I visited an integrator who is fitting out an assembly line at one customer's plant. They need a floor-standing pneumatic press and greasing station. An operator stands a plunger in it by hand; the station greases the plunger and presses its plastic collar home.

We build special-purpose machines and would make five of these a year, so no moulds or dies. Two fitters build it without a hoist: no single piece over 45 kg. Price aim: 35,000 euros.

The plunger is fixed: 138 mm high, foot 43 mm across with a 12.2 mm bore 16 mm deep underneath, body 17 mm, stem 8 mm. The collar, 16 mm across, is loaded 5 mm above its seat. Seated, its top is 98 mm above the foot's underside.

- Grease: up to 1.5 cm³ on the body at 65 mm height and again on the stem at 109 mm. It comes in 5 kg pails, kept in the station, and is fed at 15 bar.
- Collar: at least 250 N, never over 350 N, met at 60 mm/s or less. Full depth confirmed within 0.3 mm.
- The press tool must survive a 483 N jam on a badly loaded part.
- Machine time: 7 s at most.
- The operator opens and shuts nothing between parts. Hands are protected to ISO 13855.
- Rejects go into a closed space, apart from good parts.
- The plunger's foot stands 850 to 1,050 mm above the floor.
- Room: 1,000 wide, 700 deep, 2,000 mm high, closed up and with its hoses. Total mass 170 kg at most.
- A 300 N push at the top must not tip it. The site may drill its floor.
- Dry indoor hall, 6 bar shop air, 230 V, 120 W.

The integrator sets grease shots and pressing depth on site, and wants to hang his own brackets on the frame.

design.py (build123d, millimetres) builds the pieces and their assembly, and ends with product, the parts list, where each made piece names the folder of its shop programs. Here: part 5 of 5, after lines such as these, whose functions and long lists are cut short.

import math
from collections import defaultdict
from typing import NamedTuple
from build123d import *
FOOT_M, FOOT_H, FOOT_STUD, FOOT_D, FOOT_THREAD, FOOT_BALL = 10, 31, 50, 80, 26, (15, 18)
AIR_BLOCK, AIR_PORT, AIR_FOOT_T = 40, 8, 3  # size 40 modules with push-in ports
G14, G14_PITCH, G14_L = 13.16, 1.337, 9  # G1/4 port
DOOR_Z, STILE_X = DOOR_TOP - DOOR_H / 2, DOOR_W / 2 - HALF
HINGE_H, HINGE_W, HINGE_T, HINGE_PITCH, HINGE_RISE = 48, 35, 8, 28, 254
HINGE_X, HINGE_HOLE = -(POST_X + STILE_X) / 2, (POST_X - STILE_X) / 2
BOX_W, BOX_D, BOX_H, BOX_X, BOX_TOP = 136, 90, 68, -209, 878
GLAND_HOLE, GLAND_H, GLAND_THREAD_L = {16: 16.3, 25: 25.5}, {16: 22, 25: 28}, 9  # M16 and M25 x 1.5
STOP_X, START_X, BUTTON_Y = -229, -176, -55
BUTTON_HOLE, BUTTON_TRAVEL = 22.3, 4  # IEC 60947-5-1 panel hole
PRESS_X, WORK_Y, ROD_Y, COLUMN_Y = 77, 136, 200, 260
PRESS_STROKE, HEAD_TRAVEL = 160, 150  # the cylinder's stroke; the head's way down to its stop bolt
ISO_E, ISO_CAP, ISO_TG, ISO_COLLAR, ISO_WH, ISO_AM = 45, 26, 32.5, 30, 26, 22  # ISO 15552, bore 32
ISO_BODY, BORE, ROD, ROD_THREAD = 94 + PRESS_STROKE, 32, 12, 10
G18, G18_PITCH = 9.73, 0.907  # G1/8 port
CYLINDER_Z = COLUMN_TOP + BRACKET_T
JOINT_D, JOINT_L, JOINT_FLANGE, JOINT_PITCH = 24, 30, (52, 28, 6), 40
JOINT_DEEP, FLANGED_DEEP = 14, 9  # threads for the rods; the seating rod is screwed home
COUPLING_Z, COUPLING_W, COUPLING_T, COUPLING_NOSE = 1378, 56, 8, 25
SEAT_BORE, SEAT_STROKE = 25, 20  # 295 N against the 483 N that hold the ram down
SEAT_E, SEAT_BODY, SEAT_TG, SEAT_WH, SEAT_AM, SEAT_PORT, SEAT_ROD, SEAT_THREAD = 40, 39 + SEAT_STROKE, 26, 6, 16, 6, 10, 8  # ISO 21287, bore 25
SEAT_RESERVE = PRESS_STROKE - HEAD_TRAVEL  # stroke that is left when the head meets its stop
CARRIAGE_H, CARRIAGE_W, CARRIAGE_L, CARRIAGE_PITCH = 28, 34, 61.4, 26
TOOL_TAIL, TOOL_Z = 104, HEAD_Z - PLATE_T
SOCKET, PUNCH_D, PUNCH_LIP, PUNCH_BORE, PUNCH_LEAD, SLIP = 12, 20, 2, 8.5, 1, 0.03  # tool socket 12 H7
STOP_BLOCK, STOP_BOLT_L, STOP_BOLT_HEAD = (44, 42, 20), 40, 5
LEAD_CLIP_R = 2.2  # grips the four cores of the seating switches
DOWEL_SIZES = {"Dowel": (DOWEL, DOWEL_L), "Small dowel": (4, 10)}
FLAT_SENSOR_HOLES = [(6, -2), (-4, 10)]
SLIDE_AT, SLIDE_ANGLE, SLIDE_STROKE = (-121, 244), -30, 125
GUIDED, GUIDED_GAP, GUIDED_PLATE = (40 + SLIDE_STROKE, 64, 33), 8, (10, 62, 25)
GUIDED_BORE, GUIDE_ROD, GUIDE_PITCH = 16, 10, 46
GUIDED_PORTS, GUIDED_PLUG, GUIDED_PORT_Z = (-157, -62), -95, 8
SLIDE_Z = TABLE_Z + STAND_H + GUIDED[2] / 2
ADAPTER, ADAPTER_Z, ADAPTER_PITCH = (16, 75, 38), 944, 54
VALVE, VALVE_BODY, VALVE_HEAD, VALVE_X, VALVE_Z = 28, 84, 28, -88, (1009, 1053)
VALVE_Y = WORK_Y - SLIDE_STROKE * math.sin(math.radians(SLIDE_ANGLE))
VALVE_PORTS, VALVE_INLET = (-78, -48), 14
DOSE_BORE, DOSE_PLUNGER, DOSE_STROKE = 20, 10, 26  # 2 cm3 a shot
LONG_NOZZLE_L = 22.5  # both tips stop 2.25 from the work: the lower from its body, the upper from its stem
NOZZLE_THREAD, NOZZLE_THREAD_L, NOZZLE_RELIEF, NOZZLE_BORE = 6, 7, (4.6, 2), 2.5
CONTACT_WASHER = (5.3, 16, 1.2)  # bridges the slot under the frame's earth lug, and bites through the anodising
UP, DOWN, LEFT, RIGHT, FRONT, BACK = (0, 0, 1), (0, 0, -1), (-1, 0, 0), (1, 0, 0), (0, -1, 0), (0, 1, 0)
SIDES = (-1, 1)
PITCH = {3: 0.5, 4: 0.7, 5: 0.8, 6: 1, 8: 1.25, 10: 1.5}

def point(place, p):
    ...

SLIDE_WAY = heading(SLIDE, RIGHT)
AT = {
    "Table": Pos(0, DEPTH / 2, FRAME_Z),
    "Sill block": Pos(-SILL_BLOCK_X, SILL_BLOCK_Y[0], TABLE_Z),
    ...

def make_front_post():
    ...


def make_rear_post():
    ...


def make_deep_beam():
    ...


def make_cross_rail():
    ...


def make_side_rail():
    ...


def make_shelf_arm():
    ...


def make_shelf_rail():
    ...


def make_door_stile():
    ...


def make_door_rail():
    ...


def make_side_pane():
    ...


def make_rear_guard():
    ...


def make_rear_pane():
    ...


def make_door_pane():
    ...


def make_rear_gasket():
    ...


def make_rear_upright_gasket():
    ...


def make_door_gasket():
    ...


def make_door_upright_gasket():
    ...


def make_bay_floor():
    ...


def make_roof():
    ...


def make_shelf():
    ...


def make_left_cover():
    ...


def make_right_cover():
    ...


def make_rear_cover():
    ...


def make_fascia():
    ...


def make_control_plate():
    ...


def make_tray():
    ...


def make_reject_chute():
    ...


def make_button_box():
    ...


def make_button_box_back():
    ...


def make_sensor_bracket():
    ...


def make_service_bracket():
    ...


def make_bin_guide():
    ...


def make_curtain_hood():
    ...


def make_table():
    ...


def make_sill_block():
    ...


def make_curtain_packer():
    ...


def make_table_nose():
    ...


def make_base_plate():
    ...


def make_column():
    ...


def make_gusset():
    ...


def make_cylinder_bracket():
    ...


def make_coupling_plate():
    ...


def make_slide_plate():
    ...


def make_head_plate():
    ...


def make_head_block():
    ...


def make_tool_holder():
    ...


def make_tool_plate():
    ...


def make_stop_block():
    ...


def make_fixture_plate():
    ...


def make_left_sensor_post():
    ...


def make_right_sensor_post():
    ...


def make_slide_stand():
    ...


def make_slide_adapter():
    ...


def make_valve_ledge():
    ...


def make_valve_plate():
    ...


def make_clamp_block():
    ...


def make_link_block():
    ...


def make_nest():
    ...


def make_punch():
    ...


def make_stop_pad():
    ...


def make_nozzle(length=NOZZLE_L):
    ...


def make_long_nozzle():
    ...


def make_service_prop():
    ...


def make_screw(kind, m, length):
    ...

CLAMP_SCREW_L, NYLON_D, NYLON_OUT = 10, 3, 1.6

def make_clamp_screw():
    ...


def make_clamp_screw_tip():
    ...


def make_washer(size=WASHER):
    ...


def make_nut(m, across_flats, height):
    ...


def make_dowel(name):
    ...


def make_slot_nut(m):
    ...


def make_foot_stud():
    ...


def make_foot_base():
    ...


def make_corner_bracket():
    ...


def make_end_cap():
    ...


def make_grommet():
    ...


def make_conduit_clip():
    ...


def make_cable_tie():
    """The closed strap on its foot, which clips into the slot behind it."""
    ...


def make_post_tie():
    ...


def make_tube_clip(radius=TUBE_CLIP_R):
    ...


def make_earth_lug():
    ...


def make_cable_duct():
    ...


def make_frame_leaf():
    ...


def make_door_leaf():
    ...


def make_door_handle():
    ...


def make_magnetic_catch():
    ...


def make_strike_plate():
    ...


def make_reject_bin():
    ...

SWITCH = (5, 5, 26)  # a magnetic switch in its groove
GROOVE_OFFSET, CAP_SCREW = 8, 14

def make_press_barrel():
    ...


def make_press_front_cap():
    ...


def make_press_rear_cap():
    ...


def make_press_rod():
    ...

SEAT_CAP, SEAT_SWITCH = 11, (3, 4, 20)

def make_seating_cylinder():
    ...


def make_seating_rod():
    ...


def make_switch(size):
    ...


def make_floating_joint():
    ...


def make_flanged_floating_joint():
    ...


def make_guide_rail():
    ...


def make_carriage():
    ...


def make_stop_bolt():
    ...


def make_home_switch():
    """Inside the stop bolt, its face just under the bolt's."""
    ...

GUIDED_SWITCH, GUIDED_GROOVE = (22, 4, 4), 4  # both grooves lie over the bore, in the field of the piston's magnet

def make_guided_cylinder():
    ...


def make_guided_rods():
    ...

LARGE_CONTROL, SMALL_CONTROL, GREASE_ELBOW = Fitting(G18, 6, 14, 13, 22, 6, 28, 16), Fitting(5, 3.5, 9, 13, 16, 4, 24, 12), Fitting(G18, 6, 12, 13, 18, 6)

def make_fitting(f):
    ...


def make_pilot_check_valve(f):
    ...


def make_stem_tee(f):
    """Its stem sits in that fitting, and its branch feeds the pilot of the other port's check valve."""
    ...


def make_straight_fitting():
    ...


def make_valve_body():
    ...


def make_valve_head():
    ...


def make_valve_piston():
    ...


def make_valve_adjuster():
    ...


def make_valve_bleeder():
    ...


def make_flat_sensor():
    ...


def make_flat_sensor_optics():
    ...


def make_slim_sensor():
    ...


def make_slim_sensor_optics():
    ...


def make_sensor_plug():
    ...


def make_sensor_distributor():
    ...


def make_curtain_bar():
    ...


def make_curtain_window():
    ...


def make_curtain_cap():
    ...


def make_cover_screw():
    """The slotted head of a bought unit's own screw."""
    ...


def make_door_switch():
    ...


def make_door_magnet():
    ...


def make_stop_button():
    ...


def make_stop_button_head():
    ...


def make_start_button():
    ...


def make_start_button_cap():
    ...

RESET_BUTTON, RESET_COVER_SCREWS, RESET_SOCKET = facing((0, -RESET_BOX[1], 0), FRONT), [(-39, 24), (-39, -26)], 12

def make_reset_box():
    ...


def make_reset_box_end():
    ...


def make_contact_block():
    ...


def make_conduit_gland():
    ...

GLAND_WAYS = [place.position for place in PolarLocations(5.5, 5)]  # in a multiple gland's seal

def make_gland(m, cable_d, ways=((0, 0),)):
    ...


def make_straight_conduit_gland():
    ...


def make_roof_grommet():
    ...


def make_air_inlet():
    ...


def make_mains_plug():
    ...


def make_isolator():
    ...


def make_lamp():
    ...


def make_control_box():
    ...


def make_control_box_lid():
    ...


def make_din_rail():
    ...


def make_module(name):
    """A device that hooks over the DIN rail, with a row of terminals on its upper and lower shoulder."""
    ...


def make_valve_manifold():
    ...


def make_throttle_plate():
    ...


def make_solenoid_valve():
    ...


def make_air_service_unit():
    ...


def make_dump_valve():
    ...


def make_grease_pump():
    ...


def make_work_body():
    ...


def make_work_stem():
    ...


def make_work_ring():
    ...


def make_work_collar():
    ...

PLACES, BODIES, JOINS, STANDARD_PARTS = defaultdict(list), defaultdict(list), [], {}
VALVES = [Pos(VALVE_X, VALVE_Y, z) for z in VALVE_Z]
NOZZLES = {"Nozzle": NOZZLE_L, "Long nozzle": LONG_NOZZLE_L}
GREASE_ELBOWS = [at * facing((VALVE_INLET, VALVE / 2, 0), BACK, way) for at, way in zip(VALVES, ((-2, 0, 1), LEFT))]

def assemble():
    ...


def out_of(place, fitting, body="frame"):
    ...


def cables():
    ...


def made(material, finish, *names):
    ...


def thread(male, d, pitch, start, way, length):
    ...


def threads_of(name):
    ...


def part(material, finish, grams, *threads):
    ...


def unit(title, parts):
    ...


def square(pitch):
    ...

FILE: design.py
def pieces():
    cap_threads = [*[thread(False, 6, 1, (x, y, 0), UP, 16) for x, y in square(ISO_TG)], *[thread(True, 6, 1, (x, y, ISO_CAP), UP, CAP_SCREW) for x, y in square(ISO_TG)],
                   thread(False, G18, G18_PITCH, (ISO_E / 2, 0, ISO_CAP / 2), LEFT, 8)]
    g18, m5 = thread(True, G18, G18_PITCH, (0, 0, 0), DOWN, 6), thread(True, 5, 0.8, (0, 0, 0), DOWN, 3.5)
    m16, m22, m25 = (thread(True, m, 1.5, (0, 0, 0), DOWN, GLAND_THREAD_L) for m in (16, 22, 25))
    listed = {
        **made("aluminium 6063-T6", "anodised aluminium", "Front post", "Rear post", "Deep beam", "Cross rail", "Side rail", "Shelf arm", "Shelf rail", "Door stile", "Door rail"),
        **made("PC", "clear", "Side pane", "Rear guard"), **made("PC", "#e4e4e6 plastic", "Rear pane"), **made("PC", "#2c2e2c plastic", "Door pane"),
        **made("rubber EPDM", "black rubber", "Door gasket", "Door upright gasket"), **made("rubber EPDM", "grey rubber", "Rear gasket", "Rear upright gasket"),
        **made("aluminium 5052-H32", "light grey paint", "Roof", "Curtain hood", "Left cover", "Right cover", "Rear cover", "Fascia"),
        **made("aluminium 5052-H32", "aluminium", "Bay floor", "Bin guide", "Shelf", "Control plate"),
        **made("steel DC01", "#dededa paint", "Button box", "Button box back", "Service bracket"), **made("steel DC01", "#b00c0c paint", "Reject chute"),
        **made("stainless steel 304", "stainless steel", "Tray", "Sensor bracket"),
        **made("mild steel S235", "chrome", "Table", "Sill block", "Base plate", "Cylinder bracket", "Head block", "Tool holder", "Tool plate"),
        **made("mild steel S235", "blackened steel", "Column", "Gusset", "Coupling plate", "Slide plate", "Head plate", "Stop block", "Fixture plate"),
        **made("aluminium 6061-T6", "anodised aluminium", "Curtain packer", "Table nose", "Service prop", "Left sensor post", "Right sensor post", "Slide stand", "Slide adapter", "Valve ledge", "Valve plate", "Clamp block", "Link block"),
        **made("tool steel O1", "blackened steel", "Punch", "Stop pad"), **made("stainless steel 303", "stainless steel", "Nest", *NOZZLES),
        **STANDARD_PARTS,
        **{name: {"bought": f"ISO2338 {d}x{length}"} for name, (d, length) in DOWEL_SIZES.items()},
        "Washer M6": {"bought": "ISO7089 M6"}, "Nut M4": {"bought": "ISO4032 M4"}, "Nut M5": {"bought": "ISO4032 M5"}, "Nut M10": {"bought": "ISO4032 M10"},
        "Rod nut": {"bought": "ISO4035 M10x1.25"}, "Seating rod nut": {"bought": "ISO4035 M8"}, "Stop nut": {"bought": "ISO4035 M8x1"},
        **unit("set screw with nylon tip M6 x 10, socket 3", {
            "Clamp screw": part("steel", "blackened steel", 1.2, thread(True, 6, PITCH[6], (0, 0, NYLON_OUT), UP, CLAMP_SCREW_L - NYLON_OUT)), "Clamp screw tip": part("pa66", "white plastic", 0.024)}),
        **{f"Slot nut M{m}": {"bought": f"roll-in nut with sprung ball for slot 8, M{m}, steel", **part("mild steel", "zinc steel", 13, thread(False, m, PITCH[m], (0, 0, 1.2), DOWN, 7.6))} for m in (5, 8)},
        **unit("bolt-down machine foot for 40 profile, M10 x 50, steel base 80 with anchor lug, 1000 kg", {
            "Foot stud": part("zinc steel", "zinc steel", 65, thread(True, FOOT_M, PITCH[FOOT_M], (0, 0, 0), UP, FOOT_STUD)), "Foot base": part("zinc steel", "zinc steel", 260)}),
        **unit("hexagon weld nut M4, 9 across flats, bare steel", {"Weld nut": part("mild steel", "#dededa paint", 1.2, thread(False, 4, PITCH[4], (0, 0, 0), UP, 3.5))}),
        **unit("die-cast corner bracket 40 x 40 for slot 8 profile", {"Corner bracket": part("aluminium", "aluminium", 50)}),
        **unit("profile end cap 40 x 40", {"End cap": part("pa6", "black plastic", 7)}),
        **unit("cable grommet 50, flange 59, open", {"Grommet": part("abs", "chrome", 11)}),
        **unit("conduit clip with lid, 21 mm", {"Conduit clip": part("pa6", "black plastic", 10)}),
        **unit("cable tie on a clip for slot 8", {"Cable tie": part("pa6", "white plastic", 1)}),
        **unit("black cable tie 2.5 x 100", {"Post tie": part("pa66", "black plastic", 0.3)}),
        **unit("rubber grommet for a 12 mm hole, 12 x 8, 1.5 mm panel", {"Roof grommet": part("rubber", "black rubber", 0.9)}),
        **unit("P-clip for a 16 mm bundle, M4", {"Tube clip": part("pa6", "white plastic", 1)}),
        **unit("P-clip for a 4 to 4.5 mm bundle, M4", {"Lead clip": part("pa6", "white plastic", 0.5)}),
        **unit("toothed earth lug M5, 2.5 mm2", {"Earth lug": part("copper", "nickel", 1)}),
        **unit("toothed contact washer M5, 16 x 1.2, spring steel", {"Contact washer": part("spring steel", "zinc steel", 1.7)}),
        **unit("slotted cable duct 44 x 30, 616 long", {"Cable duct": part("pvc", "grey plastic", 115)}),
        **unit("profile hinge 48 x 70, glass-filled nylon, steel pin", {"Frame leaf": part("pa6-gf30", "black plastic", 28), "Door leaf": part("pa6-gf30", "black plastic", 18)}),
        **unit("bridge handle, holes 120 apart", {"Door handle": part("pa6-gf30", "black plastic", 60)}),
        **unit("magnetic catch for 40 profile, 4 kg", {"Magnetic catch": part("pa6", "black plastic", 45)}),
        **unit("steel strike plate 40 x 20 for a magnetic catch", {"Strike plate": part("mild steel", "zinc steel", 20)}),
        **unit("tapered plastic bin 205 x 185 x 200", {"Reject bin": part("pp", "red plastic", 400)}),
        **unit("profile air cylinder 32 x 160 to ISO 15552, magnetic piston, 483 N at 6 bar", {
            "Press barrel": part("aluminium", "anodised aluminium", 430, *[thread(False, 6, 1, (x, y, ISO_CAP), UP, ISO_BODY - 2 * ISO_CAP) for x, y in square(ISO_TG)]),
            "Press front cap": part("aluminium", "#a8a8a8 paint", 150, *cap_threads), "Press rear cap": part("aluminium", "#a8a8a8 paint", 135, *cap_threads),
            "Press rod": part("chromed steel C45", "chrome", 260, thread(True, ROD_THREAD, 1.25, (0, 0, -ISO_WH), DOWN, ISO_AM))}),
        **unit("clip-in cylinder switch for a 5 mm groove, reed, 24 V", {"Press switch": part("pa6", "#58b4e4 plastic", 3)}),
        **unit("compact air cylinder 25 x 20 to ISO 21287, outside thread M8 x 1.25, magnetic piston, 295 N at 6 bar", {
            "Seating cylinder": part("aluminium", "anodised aluminium", 160, *[thread(False, 5, 0.8, (x, y, 0), DOWN, 10) for x, y in square(SEAT_TG)],
                                     *[thread(False, 5, 0.8, (SEAT_E / 2, 0, -z), LEFT, 5) for z in (SEAT_PORT, SEAT_BODY - SEAT_PORT)]),
            "Seating rod": part("stainless steel", "chrome", 45, thread(True, SEAT_THREAD, 1.25, (0, 0, -SEAT_BODY - SEAT_WH - SEAT_STROKE), DOWN, SEAT_AM))}),
        **unit("clip-in cylinder switch for a 4 x 3 groove, reed, 24 V", {"Seating switch": part("pa6", "black plastic", 2)}),
        **unit("floating joint M10 x 1.25, with stud", {"Floating joint": part("steel", "blackened steel", 75, thread(False, ROD_THREAD, 1.25, (0, 0, JOINT_L), DOWN, JOINT_DEEP), thread(True, ROD_THREAD, 1.25, (0, 0, 0), DOWN, COUPLING_T - 0.5))}),
        **unit("floating joint M8 x 1.25, with flange", {"Flanged floating joint": part("steel", "blackened steel", 135, thread(False, SEAT_THREAD, 1.25, (0, 0, JOINT_FLANGE[2] + JOINT_L), DOWN, FLANGED_DEEP))}),
        **unit("profile rail 15, 380 long, with two standard carriages, 11.4 kN", {
            "Guide rail": part("bearing steel", "blackened steel", 550), "Carriage": part("bearing steel", "ground steel", 180, *[thread(False, 4, 0.7, (x, -CARRIAGE_H, z), BACK, 5.5) for x, z in square(CARRIAGE_PITCH)])}),
        **unit("hardened stop bolt M8 x 1 x 40 with inductive switch, 24 V PNP, on within 0.2", {
            "Stop bolt": part("steel", "blackened steel", 17, thread(True, 8, 1, (0, 0, -STOP_BOLT_HEAD), DOWN, STOP_BOLT_L)), "Home switch": part("stainless steel", "stainless steel", 3)}),
        **unit("guided air cylinder 16 x 125, plain bushes, magnetic piston, 121 N at 6 bar", {
            "Guided cylinder": part("aluminium", "anodised aluminium", 750, *[thread(False, 5, 0.8, (u, -GUIDED[1] / 2, GUIDED_PORT_Z), BACK, 5) for u in GUIDED_PORTS]),
            "Guided rods": part("chromed steel C45", "chrome", 380, *[thread(False, 5, 0.8, (GUIDED_GAP + GUIDED_PLATE[0], s * ADAPTER_PITCH / 2, 0), LEFT, 9.5) for s in SIDES])}),
        **unit("clip-in cylinder switch for a 4 mm groove, reed, 24 V", {"Slide switch": part("pa6", "white plastic", 2)}),
        **unit("flow control with pilot check valve G1/8, 6 mm tube, hand release", {"Pilot check valve": part("brass", "nickel", 28, g18)}),
        **unit("push-in stem tee 6 mm with a 4 mm branch", {"Stem tee": part("pbt", "light grey plastic", 5)}),
        **unit("one-way flow control M5, 4 mm tube", {"Small flow control": part("brass", "nickel", 8, m5)}),
        **unit("flow control with pilot check valve M5, 4 mm tube, hand release", {"Small pilot check valve": part("brass", "nickel", 12, m5)}),
        **unit("push-in stem tee 4 mm", {"Small stem tee": part("pbt", "light grey plastic", 2)}),
        **unit("push-in fitting M5, 4 mm tube, straight", {"Straight fitting": part("brass", "nickel", 4, m5)}),
        **unit("grease elbow G1/8, 6 mm tube, 80 bar", {"Grease elbow": part("brass", "nickel", 20, g18)}),
        **unit("grease metering valve 0.1 to 2 cm3, air cylinder 20 x 26, positive shut-off, FKM seals", {
            "Valve body": part("aluminium", "#c8960c paint", 130, *[thread(False, 5, 0.8, (x, VALVE / 2, 0), FRONT, 3.8) for x in VALVE_PORTS]),
            "Valve head": part("stainless steel", "stainless steel", 155, thread(False, NOZZLE_THREAD, 1, (VALVE_HEAD, 0, 0), LEFT, NOZZLE_THREAD_L + 2), thread(False, G18, G18_PITCH, (VALVE_INLET, VALVE / 2, 0), FRONT, 7.5)),
            "Valve piston": part("stainless steel", "stainless steel", 55), "Valve adjuster": part("stainless steel", "stainless steel", 9), "Valve bleeder": part("stainless steel", "stainless steel", 3)}),
        **unit("photoelectric sensor 40 x 38 x 15, background suppression, 24 V PNP, moulded-in 2 m lead", {
            "Flat sensor": part("abs", "#c8283c plastic", 20, *[thread(False, 3, 0.5, (u, v, 0), UP, 7.5) for u, v in FLAT_SENSOR_HOLES]), "Flat sensor optics": part("pc", "black plastic", 12)}),
        **unit("photoelectric sensor 32 x 18 x 11, red laser, background suppression, 24 V PNP, M8 plug", {
            "Slim sensor": part("abs", "#b01818 plastic", 6), "Slim sensor optics": part("pc", "black plastic", 5), "Sensor plug": part("pa6", "grey plastic", 3)}),
        **unit("sensor distributor, 6 x M8, 24 V", {"Sensor distributor": part("pbt", "black plastic", 110)}),
        **unit("safety light curtain, type 4, 14 mm, field 600 high with no blind zone, 9 ms, 24 V", {
            "Curtain bar": part("aluminium", "#d8b010 paint", 650), "Curtain window": part("pc", "black plastic", 14), "Curtain cap": part("pa6-gf30", "black plastic", 50),
            "Curtain cap screw": part("steel", "zinc steel", 0.3)}),
        **unit("coded magnetic door switch, 24 V, two contacts, on within 5 mm, off beyond 12 mm", {"Door switch": part("pbt", "black plastic", 60)}),
        **unit("reset switch in a narrow housing, momentary, 1 NO, 24 V", {
            "Reset box": part("pbt", "#1c2c78 plastic", 110), "Reset box end": part("pbt", "dark grey plastic", 18), "Reset button cap": part("pc", "blue plastic", 3),
            "Reset box screw": part("steel", "zinc steel", 0.3)}),
        **unit("clip-in coded magnet for slot 8", {"Door magnet": part("pa6", "black plastic", 12)}),
        **unit("emergency stop button 22 mm, 40 mm head, twist release", {"Stop button": part("pa6", "black plastic", 14, m22), "Stop button head": part("pa6", "#c83848 plastic", 14)}),
        **unit("industrial push button 22 mm, momentary, flush, translucent", {"Start button": part("pa6", "black plastic", 12, m22), "Start button cap": part("pc", "#f4d848 plastic", 3)}),
        **unit("isolator knob 22 mm, lockable, plate 48 x 48", {"Isolator": part("pa6", "red plastic", 30, m22)}),
        **unit("clip-on contact block, 2 NC, 24 V", {"Stop contacts": part("pa6", "grey plastic", 28)}),
        **unit("clip-on contact block, 1 NO and LED, 24 V", {"Start contacts": part("pa6", "grey plastic", 28)}),
        **unit("clip-on isolator contacts, 2 poles, 230 V 16 A", {"Isolator contacts": part("pa6", "grey plastic", 45)}),
        **unit("ring nut M22 x 1.5", {"Ring nut": part("pa6", "grey plastic", 3, thread(False, 22, 1.5, (0, 0, 0), UP, 5))}),
        **unit("elbow conduit gland M25 x 1.5 for 21 mm conduit", {"Conduit gland": part("pa6", "light grey plastic", 12, m25)}),
        **unit("straight conduit gland M25 x 1.5 for 21 mm conduit, IP66", {"Straight conduit gland": part("pa6", "light grey plastic", 10, m25)}),
        **unit("multiple cable gland M25 x 1.5, five cables of 3 to 4 mm, with blind plugs, IP65", {"Multiple gland": part("pa6", "light grey plastic", 20, m25)}),
        **unit("grey cable gland M16 x 1.5, cable 4.5 to 10 mm, nylon", {"Cable gland": part("pa6", "light grey plastic", 8, m16)}),
        **unit("gland lock nut M25 x 1.5", {"Conduit gland nut": part("pa6", "light grey plastic", 3, thread(False, 25, 1.5, (0, 0, 0), UP, 5))}),
        **unit("cable gland M16 x 1.5, cable 4.5 to 10 mm, nylon", {"Mains gland": part("pa6", "black plastic", 8, m16)}),
        **unit("gland lock nut M16 x 1.5", {"Mains gland nut": part("pa6", "black plastic", 2, thread(False, 16, 1.5, (0, 0, 0), UP, 5))}),
        **unit("coupler plug DN 7.2, G1/4", {"Air inlet": part("brass", "nickel", 25, thread(True, G14, G14_PITCH, (0, 0, 0), DOWN, G14_L))}),
        **unit("three-pin mains plug, 230 V 6 A", {"Mains plug": part("pvc", "black plastic", 45)}),
        **unit("LED machine lamp 24 V 8 W, 300 long", {"Lamp": part("pc", "white plastic", 220)}),
        **unit("polycarbonate enclosure base 400 x 300 x 112, IP65, brass inserts", {"Control box": {**part("pc", "light grey plastic", 1080), **threads_of("Control box")}}),
        **unit("polycarbonate enclosure lid 400 x 300 x 20, with gasket", {"Control box lid": part("pc", "light grey plastic", 530)}),
        **unit("DIN rail 35 x 7.5, 380 long", {"DIN rail": part("zinc steel", "zinc steel", 140)}),
        **unit("row of clip-on terminals 2.5 mm2 with earth terminals and two fused terminals 2 A", {"Terminals": part("pa6", "grey plastic", 260)}),
        **unit("clip-on safety relay 24 V, two channels, manual reset, 6 A", {"Safety relay": part("pa6", "yellow plastic", 190)}),
        **unit("clip-on safety relay for a light curtain, 24 V, automatic reset, semiconductor outputs 2 A, 5 ms", {"Curtain relay": part("pa6", "yellow plastic", 150)}),
        **unit("clip-on programmable controller 24 V, 16 inputs, 12 outputs 0.5 A", {"Controller": part("pc", "dark grey plastic", 450)}),
        **unit("clip-on power supply 230 V to 24 V 5 A, 120 W", {"Power supply": part("aluminium", "aluminium", 600)}),
        **unit("clip-on circuit breaker, 2 poles, 230 V 6 A", {"Breaker": part("pa6", "white plastic", 220)}),
        **unit("valve terminal with three 5/3 and two 5/2 solenoid valves, spring return in 20 ms, 24 V 1 W each, one station with exhaust throttles", {
            "Valve manifold": part("aluminium", "aluminium", 650), "Solenoid valve": part("aluminium", "light grey paint", 90), "Throttle plate": part("aluminium", "aluminium", 35)}),
        **unit("air service unit G1/4: lock-out valve, 5 um filter-regulator with drain, gauge", {
            "Air service unit": part("aluminium", "light grey paint", 600, thread(False, G14, G14_PITCH, (-AIR_BLOCK, 0, 0), RIGHT, G14_L + 3))}),
        **unit("monitored soft-start dump valve G1/4, 24 V, with branch and pressure switch", {"Dump valve": part("aluminium", "light grey paint", 550)}),
        **unit("air-driven grease pump 5:1 with air regulator and filter, on its stand, 5 kg pail", {"Grease pump": part("steel", "grey paint", 7000)}),
        **unit("the customer's workpiece: plunger body with ring, stem and collar", {
            "Work body": {**part("pom", "black plastic", 45), "prop": True}, "Work ring": {**part("steel", "ground steel", 0.7), "prop": True},
            "Work stem": {**part("steel", "ground steel", 48), "prop": True}, "Work collar": {**part("pom", "black plastic", 1), "prop": True}}),
    }
    for name in NOZZLES:
        listed[name]["threads"] = [thread(True, NOZZLE_THREAD, 1, (0, 0, -NOZZLE_RELIEF[1]), DOWN, NOZZLE_THREAD_L - NOZZLE_RELIEF[1])]
    return listed


def copies(name, shape):
    return [place * shape for place in PLACES[name]]


def thrust(bore, bar=6):
    return round(bar / 10 * math.pi * bore ** 2 / 4)


def air_drive(joint, fixed, moving, bore, speed):
    """Rated at 6 bar, peak at 7."""
    return {"joint": joint, "by": [fixed, moving], "rated": thrust(bore), "peak": thrust(bore, 7), "speed": speed}


def slide(name, on, moves, at, axis, low, high):
    return {"name": name, "type": "slide", "on": on, "moves": moves, "at": list(at), "axis": list(axis), "range": [low, high]}


if __name__ == "__main__":
    order = assemble()
    assembly = Compound(children=[
        *copies("Front post", make_front_post()),  # Front post
        *copies("Rear post", make_rear_post()),  # Rear post
        *copies("Deep beam", make_deep_beam()),  # Deep beam
        *copies("Cross rail", make_cross_rail()),  # Cross rail
        *copies("Side rail", make_side_rail()),  # Side rail
        *copies("Shelf arm", make_shelf_arm()),  # Shelf arm
        *copies("Shelf rail", make_shelf_rail()),  # Shelf rail
        *copies("Door stile", make_door_stile()),  # Door stile
        *copies("Door rail", make_door_rail()),  # Door rail
        *copies("Side pane", make_side_pane()),  # Side pane
        *copies("Rear guard", make_rear_guard()),  # Rear guard
        *copies("Rear pane", make_rear_pane()),  # Rear pane
        *copies("Door pane", make_door_pane()),  # Door pane
        *copies("Door gasket", make_door_gasket()),  # Door gasket
        *copies("Door upright gasket", make_door_upright_gasket()),  # Door upright gasket
        *copies("Rear gasket", make_rear_gasket()),  # Rear gasket
        *copies("Rear upright gasket", make_rear_upright_gasket()),  # Rear upright gasket
        *copies("Roof", make_roof()),  # Roof
        *copies("Left cover", make_left_cover()),  # Left cover
        *copies("Right cover", make_right_cover()),  # Right cover
        *copies("Rear cover", make_rear_cover()),  # Rear cover
        *copies("Fascia", make_fascia()),  # Fascia
        *copies("Curtain hood", make_curtain_hood()),  # Curtain hood
        *copies("Bay floor", make_bay_floor()),  # Bay floor
        *copies("Bin guide", make_bin_guide()),  # Bin guide
        *copies("Shelf", make_shelf()),  # Shelf
        *copies("Control plate", make_control_plate()),  # Control plate
        *copies("Button box", make_button_box()),  # Button box
        *copies("Button box back", make_button_box_back()),  # Button box back
        *copies("Service bracket", make_service_bracket()),  # Service bracket
        *copies("Reject chute", make_reject_chute()),  # Reject chute
        *copies("Tray", make_tray()),  # Tray
        *copies("Sensor bracket", make_sensor_bracket()),  # Sensor bracket
        *copies("Table", make_table()),  # Table
        *copies("Sill block", make_sill_block()),  # Sill block
        *copies("Base plate", make_base_plate()),  # Base plate
        *copies("Cylinder bracket", make_cylinder_bracket()),  # Cylinder bracket
        *copies("Head block", make_head_block()),  # Head block
        *copies("Tool holder", make_tool_holder()),  # Tool holder
        *copies("Tool plate", make_tool_plate()),  # Tool plate
        *copies("Column", make_column()),  # Column
        *copies("Gusset", make_gusset()),  # Gusset
        *copies("Coupling plate", make_coupling_plate()),  # Coupling plate
        *copies("Slide plate", make_slide_plate()),  # Slide plate
        *copies("Head plate", make_head_plate()),  # Head plate
        *copies("Stop block", make_stop_block()),  # Stop block
        *copies("Fixture plate", make_fixture_plate()),  # Fixture plate
        *copies("Left sensor post", make_left_sensor_post()),  # Left sensor post
        *copies("Right sensor post", make_right_sensor_post()),  # Right sensor post
        *copies("Slide stand", make_slide_stand()),  # Slide stand
        *copies("Slide adapter", make_slide_adapter()),  # Slide adapter
        *copies("Valve ledge", make_valve_ledge()),  # Valve ledge
        *copies("Valve plate", make_valve_plate()),  # Valve plate
        *copies("Clamp block", make_clamp_block()),  # Clamp block
        *copies("Link block", make_link_block()),  # Link block
        *copies("Curtain packer", make_curtain_packer()),  # Curtain packer
        *copies("Table nose", make_table_nose()),  # Table nose
        *copies("Punch", make_punch()),  # Punch
        *copies("Stop pad", make_stop_pad()),  # Stop pad
        *copies("Nest", make_nest()),  # Nest
        *copies("Nozzle", make_nozzle()),  # Nozzle
        *copies("Long nozzle", make_long_nozzle()),  # Long nozzle
        *copies("Service prop", make_service_prop()),  # Service prop
        *copies("Cap screw M5x16", make_screw("Cap", 5, 16)),  # Cap screw M5x16
        *copies("Cap screw M5x35", make_screw("Cap", 5, 35)),  # Cap screw M5x35
        *copies("Button screw M4x8", make_screw("Button", 4, 8)),  # Button screw M4x8
        *copies("Cap screw M4x16", make_screw("Cap", 4, 16)),  # Cap screw M4x16
        *copies("Button screw M8x20", make_screw("Button", 8, 20)),  # Button screw M8x20
        *copies("Button screw M5x12", make_screw("Button", 5, 12)),  # Button screw M5x12
        *copies("Button screw M5x8", make_screw("Button", 5, 8)),  # Button screw M5x8
        *copies("Cap screw M8x20", make_screw("Cap", 8, 20)),  # Cap screw M8x20
        *copies("Cap screw M6x45", make_screw("Cap", 6, 45)),  # Cap screw M6x45
        *copies("Button screw M5x25", make_screw("Button", 5, 25)),  # Button screw M5x25
        *copies("Set screw M5x10", make_screw("Set", 5, 10)),  # Set screw M5x10
        *copies("Cap screw M6x16", make_screw("Cap", 6, 16)),  # Cap screw M6x16
        *copies("Cap screw M6x30", make_screw("Cap", 6, 30)),  # Cap screw M6x30
        *copies("Button screw M3x10", make_screw("Button", 3, 10)),  # Button screw M3x10
        *copies("Button screw M4x10", make_screw("Button", 4, 10)),  # Button screw M4x10
        *copies("Cap screw M3x16", make_screw("Cap", 3, 16)),  # Cap screw M3x16
        *copies("Button screw M6x25", make_screw("Button", 6, 25)),  # Button screw M6x25
        *copies("Cap screw M4x12", make_screw("Cap", 4, 12)),  # Cap screw M4x12
        *copies("Cap screw M3x35", make_screw("Cap", 3, 35)),  # Cap screw M3x35
        *copies("Cap screw M3x40", make_screw("Cap", 3, 40)),  # Cap screw M3x40
        *copies("Cap screw M4x40", make_screw("Cap", 4, 40)),  # Cap screw M4x40
        *copies("Cap screw M8x16", make_screw("Cap", 8, 16)),  # Cap screw M8x16
        *copies("Sunk screw M5x12", make_screw("Sunk", 5, 12)),  # Sunk screw M5x12
        *copies("Cap screw M5x12", make_screw("Cap", 5, 12)),  # Cap screw M5x12
        *copies("Hex screw M6x20", make_screw("Hex", 6, 20)),  # Hex screw M6x20
        *copies("Clamp screw", make_clamp_screw()),  # Clamp screw
        *copies("Clamp screw tip", make_clamp_screw_tip()),  # Clamp screw tip
        *copies("Washer M6", make_washer()),  # Washer M6
        *copies("Dowel", make_dowel("Dowel")),  # Dowel
        *copies("Small dowel", make_dowel("Small dowel")),  # Small dowel
        *copies("Nut M4", make_nut(4, 7, 3.2)),  # Nut M4
        *copies("Nut M5", make_nut(5, 8, 4.7)),  # Nut M5
        *copies("Nut M10", make_nut(10, 16, 8.4)),  # Nut M10
        *copies("Rod nut", make_nut(10, 16, 5)),  # Rod nut
        *copies("Seating rod nut", make_nut(8, 13, 4)),  # Seating rod nut
        *copies("Stop nut", make_nut(8, 13, 4)),  # Stop nut
        *copies("Slot nut M5", make_slot_nut(5)),  # Slot nut M5
        *copies("Slot nut M8", make_slot_nut(8)),  # Slot nut M8
        *copies("Foot stud", make_foot_stud()),  # Foot stud
        *copies("Foot base", make_foot_base()),  # Foot base
        *copies("Weld nut", make_nut(4, 9, 3.5)),  # Weld nut
        *copies("Corner bracket", make_corner_bracket()),  # Corner bracket
        *copies("End cap", make_end_cap()),  # End cap
        *copies("Grommet", make_grommet()),  # Grommet
        *copies("Roof grommet", make_roof_grommet()),  # Roof grommet
        *copies("Conduit clip", make_conduit_clip()),  # Conduit clip
        *copies("Cable tie", make_cable_tie()),  # Cable tie
        *copies("Post tie", make_post_tie()),  # Post tie
        *copies("Tube clip", make_tube_clip()),  # Tube clip
        *copies("Lead clip", make_tube_clip(LEAD_CLIP_R)),  # Lead clip
        *copies("Earth lug", make_earth_lug()),  # Earth lug
        *copies("Contact washer", make_washer(CONTACT_WASHER)),  # Contact washer
        *copies("Cable duct", make_cable_duct()),  # Cable duct
        *copies("Frame leaf", make_frame_leaf()),  # Frame leaf
        *copies("Door leaf", make_door_leaf()),  # Door leaf
        *copies("Door handle", make_door_handle()),  # Door handle
        *copies("Magnetic catch", make_magnetic_catch()),  # Magnetic catch
        *copies("Strike plate", make_strike_plate()),  # Strike plate
        *copies("Reject bin", make_reject_bin()),  # Reject bin
        *copies("Press barrel", make_press_barrel()),  # Press barrel
        *copies("Press front cap", make_press_front_cap()),  # Press front cap
        *copies("Press rear cap", make_press_rear_cap()),  # Press rear cap
        *copies("Press rod", make_press_rod()),  # Press rod
        *copies("Press switch", make_switch(SWITCH)),  # Press switch
        *copies("Seating cylinder", make_seating_cylinder()),  # Seating cylinder
        *copies("Seating rod", make_seating_rod()),  # Seating rod
        *copies("Seating switch", make_switch(SEAT_SWITCH)),  # Seating switch
        *copies("Floating joint", make_floating_joint()),  # Floating joint
        *copies("Flanged floating joint", make_flanged_floating_joint()),  # Flanged floating joint
        *copies("Guide rail", make_guide_rail()),  # Guide rail
        *copies("Carriage", make_carriage()),  # Carriage
        *copies("Stop bolt", make_stop_bolt()),  # Stop bolt
        *copies("Home switch", make_home_switch()),  # Home switch
        *copies("Guided cylinder", make_guided_cylinder()),  # Guided cylinder
        *copies("Guided rods", make_guided_rods()),  # Guided rods
        *copies("Slide switch", make_switch(GUIDED_SWITCH)),  # Slide switch
        *copies("Pilot check valve", make_pilot_check_valve(LARGE_CONTROL)),  # Pilot check valve
        *copies("Stem tee", make_stem_tee(LARGE_CONTROL)),  # Stem tee
        *copies("Small flow control", make_fitting(SMALL_CONTROL)),  # Small flow control
        *copies("Small pilot check valve", make_pilot_check_valve(SMALL_CONTROL)),  # Small pilot check valve
        *copies("Small stem tee", make_stem_tee(SMALL_CONTROL)),  # Small stem tee
        *copies("Straight fitting", make_straight_fitting()),  # Straight fitting
        *copies("Grease elbow", make_fitting(GREASE_ELBOW)),  # Grease elbow
        *copies("Valve body", make_valve_body()),  # Valve body
        *copies("Valve head", make_valve_head()),  # Valve head
        *copies("Valve piston", make_valve_piston()),  # Valve piston
        *copies("Valve adjuster", make_valve_adjuster()),  # Valve adjuster
        *copies("Valve bleeder", make_valve_bleeder()),  # Valve bleeder
        *copies("Flat sensor", make_flat_sensor()),  # Flat sensor
        *copies("Flat sensor optics", make_flat_sensor_optics()),  # Flat sensor optics
        *copies("Slim sensor", make_slim_sensor()),  # Slim sensor
        *copies("Slim sensor optics", make_slim_sensor_optics()),  # Slim sensor optics
        *copies("Sensor plug", make_sensor_plug()),  # Sensor plug
        *copies("Sensor distributor", make_sensor_distributor()),  # Sensor distributor
        *copies("Curtain bar", make_curtain_bar()),  # Curtain bar
        *copies("Curtain window", make_curtain_window()),  # Curtain window
        *copies("Curtain cap", make_curtain_cap()),  # Curtain cap
        *copies("Curtain cap screw", make_cover_screw()),  # Curtain cap screw
        *copies("Reset box", make_reset_box()),  # Reset box
        *copies("Reset box end", make_reset_box_end()),  # Reset box end
        *copies("Reset box screw", make_cover_screw()),  # Reset box screw
        *copies("Reset button cap", make_start_button_cap()),  # Reset button cap
        *copies("Door switch", make_door_switch()),  # Door switch
        *copies("Door magnet", make_door_magnet()),  # Door magnet
        *copies("Stop button", make_stop_button()),  # Stop button
        *copies("Stop button head", make_stop_button_head()),  # Stop button head
        *copies("Start button", make_start_button()),  # Start button
        *copies("Start button cap", make_start_button_cap()),  # Start button cap
        *copies("Isolator", make_isolator()),  # Isolator
        *copies("Stop contacts", make_contact_block()),  # Stop contacts
        *copies("Start contacts", make_contact_block()),  # Start contacts
        *copies("Isolator contacts", make_contact_block()),  # Isolator contacts
        *copies("Ring nut", make_nut(22, 26, 5)),  # Ring nut
        *copies("Conduit gland", make_conduit_gland()),  # Conduit gland
        *copies("Straight conduit gland", make_straight_conduit_gland()),  # Straight conduit gland
        *copies("Multiple gland", make_gland(25, 4, GLAND_WAYS)),  # Multiple gland
        *copies("Conduit gland nut", make_nut(25, 30, 5)),  # Conduit gland nut
        *copies("Mains gland", make_gland(16, 8)),  # Mains gland
        *copies("Cable gland", make_gland(16, 7)),  # Cable gland
        *copies("Mains gland nut", make_nut(16, 21, 5)),  # Mains gland nut
        *copies("Air inlet", make_air_inlet()),  # Air inlet
        *copies("Mains plug", make_mains_plug()),  # Mains plug
        *copies("Lamp", make_lamp()),  # Lamp
        *copies("Control box", make_control_box()),  # Control box
        *copies("Control box lid", make_control_box_lid()),  # Control box lid
        *copies("DIN rail", make_din_rail()),  # DIN rail
        *copies("Terminals", make_module("Terminals")),  # Terminals
        *copies("Safety relay", make_module("Safety relay")),  # Safety relay
        *copies("Curtain relay", make_module("Curtain relay")),  # Curtain relay
        *copies("Controller", make_module("Controller")),  # Controller
        *copies("Power supply", make_module("Power supply")),  # Power supply
        *copies("Breaker", make_module("Breaker")),  # Breaker
        *copies("Valve manifold", make_valve_manifold()),  # Valve manifold
        *copies("Throttle plate", make_throttle_plate()),  # Throttle plate
        *copies("Solenoid valve", make_solenoid_valve()),  # Solenoid valve
        *copies("Air service unit", make_air_service_unit()),  # Air service unit
        *copies("Dump valve", make_dump_valve()),  # Dump valve
        *copies("Grease pump", make_grease_pump()),  # Grease pump
        *copies("Work body", make_work_body()),  # Work body
        *copies("Work ring", make_work_ring()),  # Work ring
        *copies("Work stem", make_work_stem()),  # Work stem
        *copies("Work collar", make_work_collar()),  # Work collar
    ])

    product = {
        "name": "Pneumatic press and greasing station",
        "yearly": 5,
        # The rear pane is clear sheet in its white film; the floating joint's stud is cut to length
        "pieces": pieces(),
        "bodies": dict(BODIES),
        # Under "press", the dowels are m6 in H7 and tapped home, and each tee's stem is gripped by a push-in collet
        # Screws on the ram, head, side slide and sensor posts take medium threadlocker; the nozzles take thread sealant
        "joins": JOINS,
        # The dowel holes in the column's foot are reamed through the base plate at assembly
        "tolerances": {"together": [["Base plate", "Column"]]},
        "joints": [
            # The two strokes add. The press runs down onto its own cap with the head drawn up, and stays there, being the stronger.
            # The seating cylinder then pushes the collar home, and stalls half way out as the pad meets the stop bolt.
            {**slide("press", "frame", "ram", (PRESS_X, ROD_Y, CYLINDER_Z), DOWN, 0, PRESS_STROKE), "after": {"seat": -SEAT_RESERVE}},
            slide("seat", "ram", "head", (PRESS_X, ROD_Y, COUPLING_Z - SEAT_BODY), DOWN, -SEAT_STROKE, 0),
            slide("side slide", "frame", "slide", (*SLIDE_AT, SLIDE_Z), SLIDE_WAY, 0, SLIDE_STROKE),
            slide("lower dose", "slide", "lower piston", VALVES[0].position, RIGHT, 0, DOSE_STROKE),
            slide("upper dose", "slide", "upper piston", VALVES[1].position, RIGHT, 0, DOSE_STROKE),
            slide("stop", "frame", "stop head", (STOP_X, BUTTON_Y, BOX_TOP), DOWN, 0, BUTTON_TRAVEL),
            slide("start", "frame", "start cap", (START_X, BUTTON_Y, BOX_TOP), DOWN, 0, BUTTON_TRAVEL),
            slide("reset", "frame", "reset cap", (AT["Reset box"] * RESET_BUTTON).position, BACK, 0, BUTTON_TRAVEL),
            {"name": "door", "type": "hinge", "on": "frame", "moves": "door", "at": [HINGE_X, -HINGE_T, DOOR_Z], "axis": DOWN, "range": [0, 180],
             "holds_by": ["Strike plate-1", "Magnetic catch-1"]},
        ],
        "stops": [{"joint": "press", "at": PRESS_STROKE, "between": ["Stop pad-1", "Stop bolt-1"]},
                  {"joint": "door", "at": 0, "between": ["Strike plate-1", "Magnetic catch-1"]},
                  {"joint": "door", "at": 180, "between": ["Door leaf-1", "Frame leaf-1"]}],
        "drives": [air_drive("press", "Press barrel-1", "Press rod-1", BORE, 150),
                   air_drive("seat", "Seating cylinder-1", "Seating rod-1", SEAT_BORE, 50),
                   air_drive("side slide", "Guided cylinder-1", "Guided rods-1", GUIDED_BORE, 200),
                   air_drive("lower dose", "Valve body-1", "Valve piston-1", DOSE_BORE, 100),
                   air_drive("upper dose", "Valve body-2", "Valve piston-2", DOSE_BORE, 100)],
        "tools": [{"on": "Punch-1", "at": [PRESS_X, WORK_Y, TOOL_Z - PUNCH_LIP], "payload_kg": 0.5},
                  {"on": "Long nozzle-1", "at": [VALVE_X + VALVE_HEAD + LONG_NOZZLE_L, VALVE_Y, VALVE_Z[1]], "payload_kg": 0.1}],
        "carries": [{"on": ["Nest-1"], "newtons": thrust(BORE)}],

        # Rails
        #   230 V, 6 A, all inside the screwed control box: mains gland > isolator > breaker > power supply; earth to the DIN rail's
        #     earth terminals, and from there by its own wire to the power supply, and by wire and lug to the frame, the table and the right and rear covers.
        #   24 V, 5 A: power supply > two fused terminals of 2 A. F1 > controller (0.3 A), sensors (0.2 A); F2 > both relays (0.2 A), light curtain (0.3 A), lamp (0.35 A).
        #   24 V safe, 0.4 A: F2 > safety relay > dump valve, and on through the curtain relay > the output common of all valve coils.
        #   Air, 6 bar: service unit outside the left pane > dump valve on the shelf > valve terminal and grease pump.
        #   Grease, 15 bar with the pump's regulator at 3: pump > both metering valves, which shoot at up to 24 bar.
        # Outputs, 0.5 A each: Q0 upper dose, Q1 lower dose, Q2-Q3 side slide, Q4-Q5 seat, Q6-Q7 press by the terminal's multicore; Q8 dump valve;
        #   Q9 the light in the start button: steady for a good part, flashing for a reject.
        # Inputs: I0-I1 press switches, I2 collar seated, I3 head drawn up, I4 collar, I5 stem by the distributor's white cable; I6 body, I7 part stands proud,
        #   I8-I9 slide switches and I10 home switch by their own leads; I11 start; I12 safety relay; I13 curtain relay; I14 pressure switch by the dump valve's cable.
        #   A part is good if the home switch in the stop bolt makes, which it does within 0.2 of full depth.
        # Stop circuit: stop button (left conduit) and door switch open the safety relay, which dumps the air. Only the reset button (right conduit)
        #   closes it again, and that starts nothing. The light curtain has its own relay, which only drops the valve coils, so loading needs no reset.
        #   A cycle starts as the start button is let go with the field clear; a field broken in mid-cycle also dumps the air until the reset is pushed.
        #   Without current the side slide's valve blocks both ports. Those of press and seat vent both lines, and a pilot check valve in each port holds ram and head both ways.
        #   The side slide's speed is set in its valve's exhausts, so that the flow ends as the valve shuts; the flow controls on its cylinder are locked fully open.
        #   Time to stop: curtain 9 + relay 5 + valve 20 + venting the pilots and coming to rest 32 = 66 ms, to be measured at commissioning.
        #   ISO 13855 asks 2000 mm/s x 66 ms = 132 behind the field; the greasing slide stops 157 behind it, and the tool plate is at 160.
        # Cycle: the head is drawn up, the ram comes down once I3 reports it, the collar is seated, the head rises, and only then is the part greased,
        #   as the punch would wipe a greased stem. After a reset, the first push of the start button only sends the head up.
        "cables": cables(),
        "order": order,
        "show": [{"move": {"start": BUTTON_TRAVEL}, "seconds": 0.2},
                 {"move": {"start": 0, "seat": -SEAT_STROKE}, "seconds": 0.5},
                 {"move": {"press": PRESS_STROKE}, "seconds": 1.4},
                 {"move": {"seat": -SEAT_RESERVE}, "seconds": 0.8},
                 {"move": {"press": 0, "seat": 0}, "seconds": 1.4},
                 {"move": {"side slide": SLIDE_STROKE}, "seconds": 1},
                 {"move": {"lower dose": DOSE_STROKE, "upper dose": DOSE_STROKE}, "seconds": 0.5},
                 {"move": {"side slide": 0, "lower dose": 0, "upper dose": 0}, "seconds": 1}],
        "spec": {"grams": 130000,
                 "volts": 230, "watts": 120,
                 "flows": [{"of": "grease", "bar": 15, "in": list(out_of(elbow, GREASE_ELBOW).at), "out": list(point(valve, (VALVE_HEAD + length - 1, 0, 0))), "bore": 2}
                           for elbow, valve, length in zip(GREASE_ELBOWS, VALVES, NOZZLES.values())],
                 "loads": [{"on": "Punch-1", "newtons": thrust(BORE), "way": UP}]},
    }
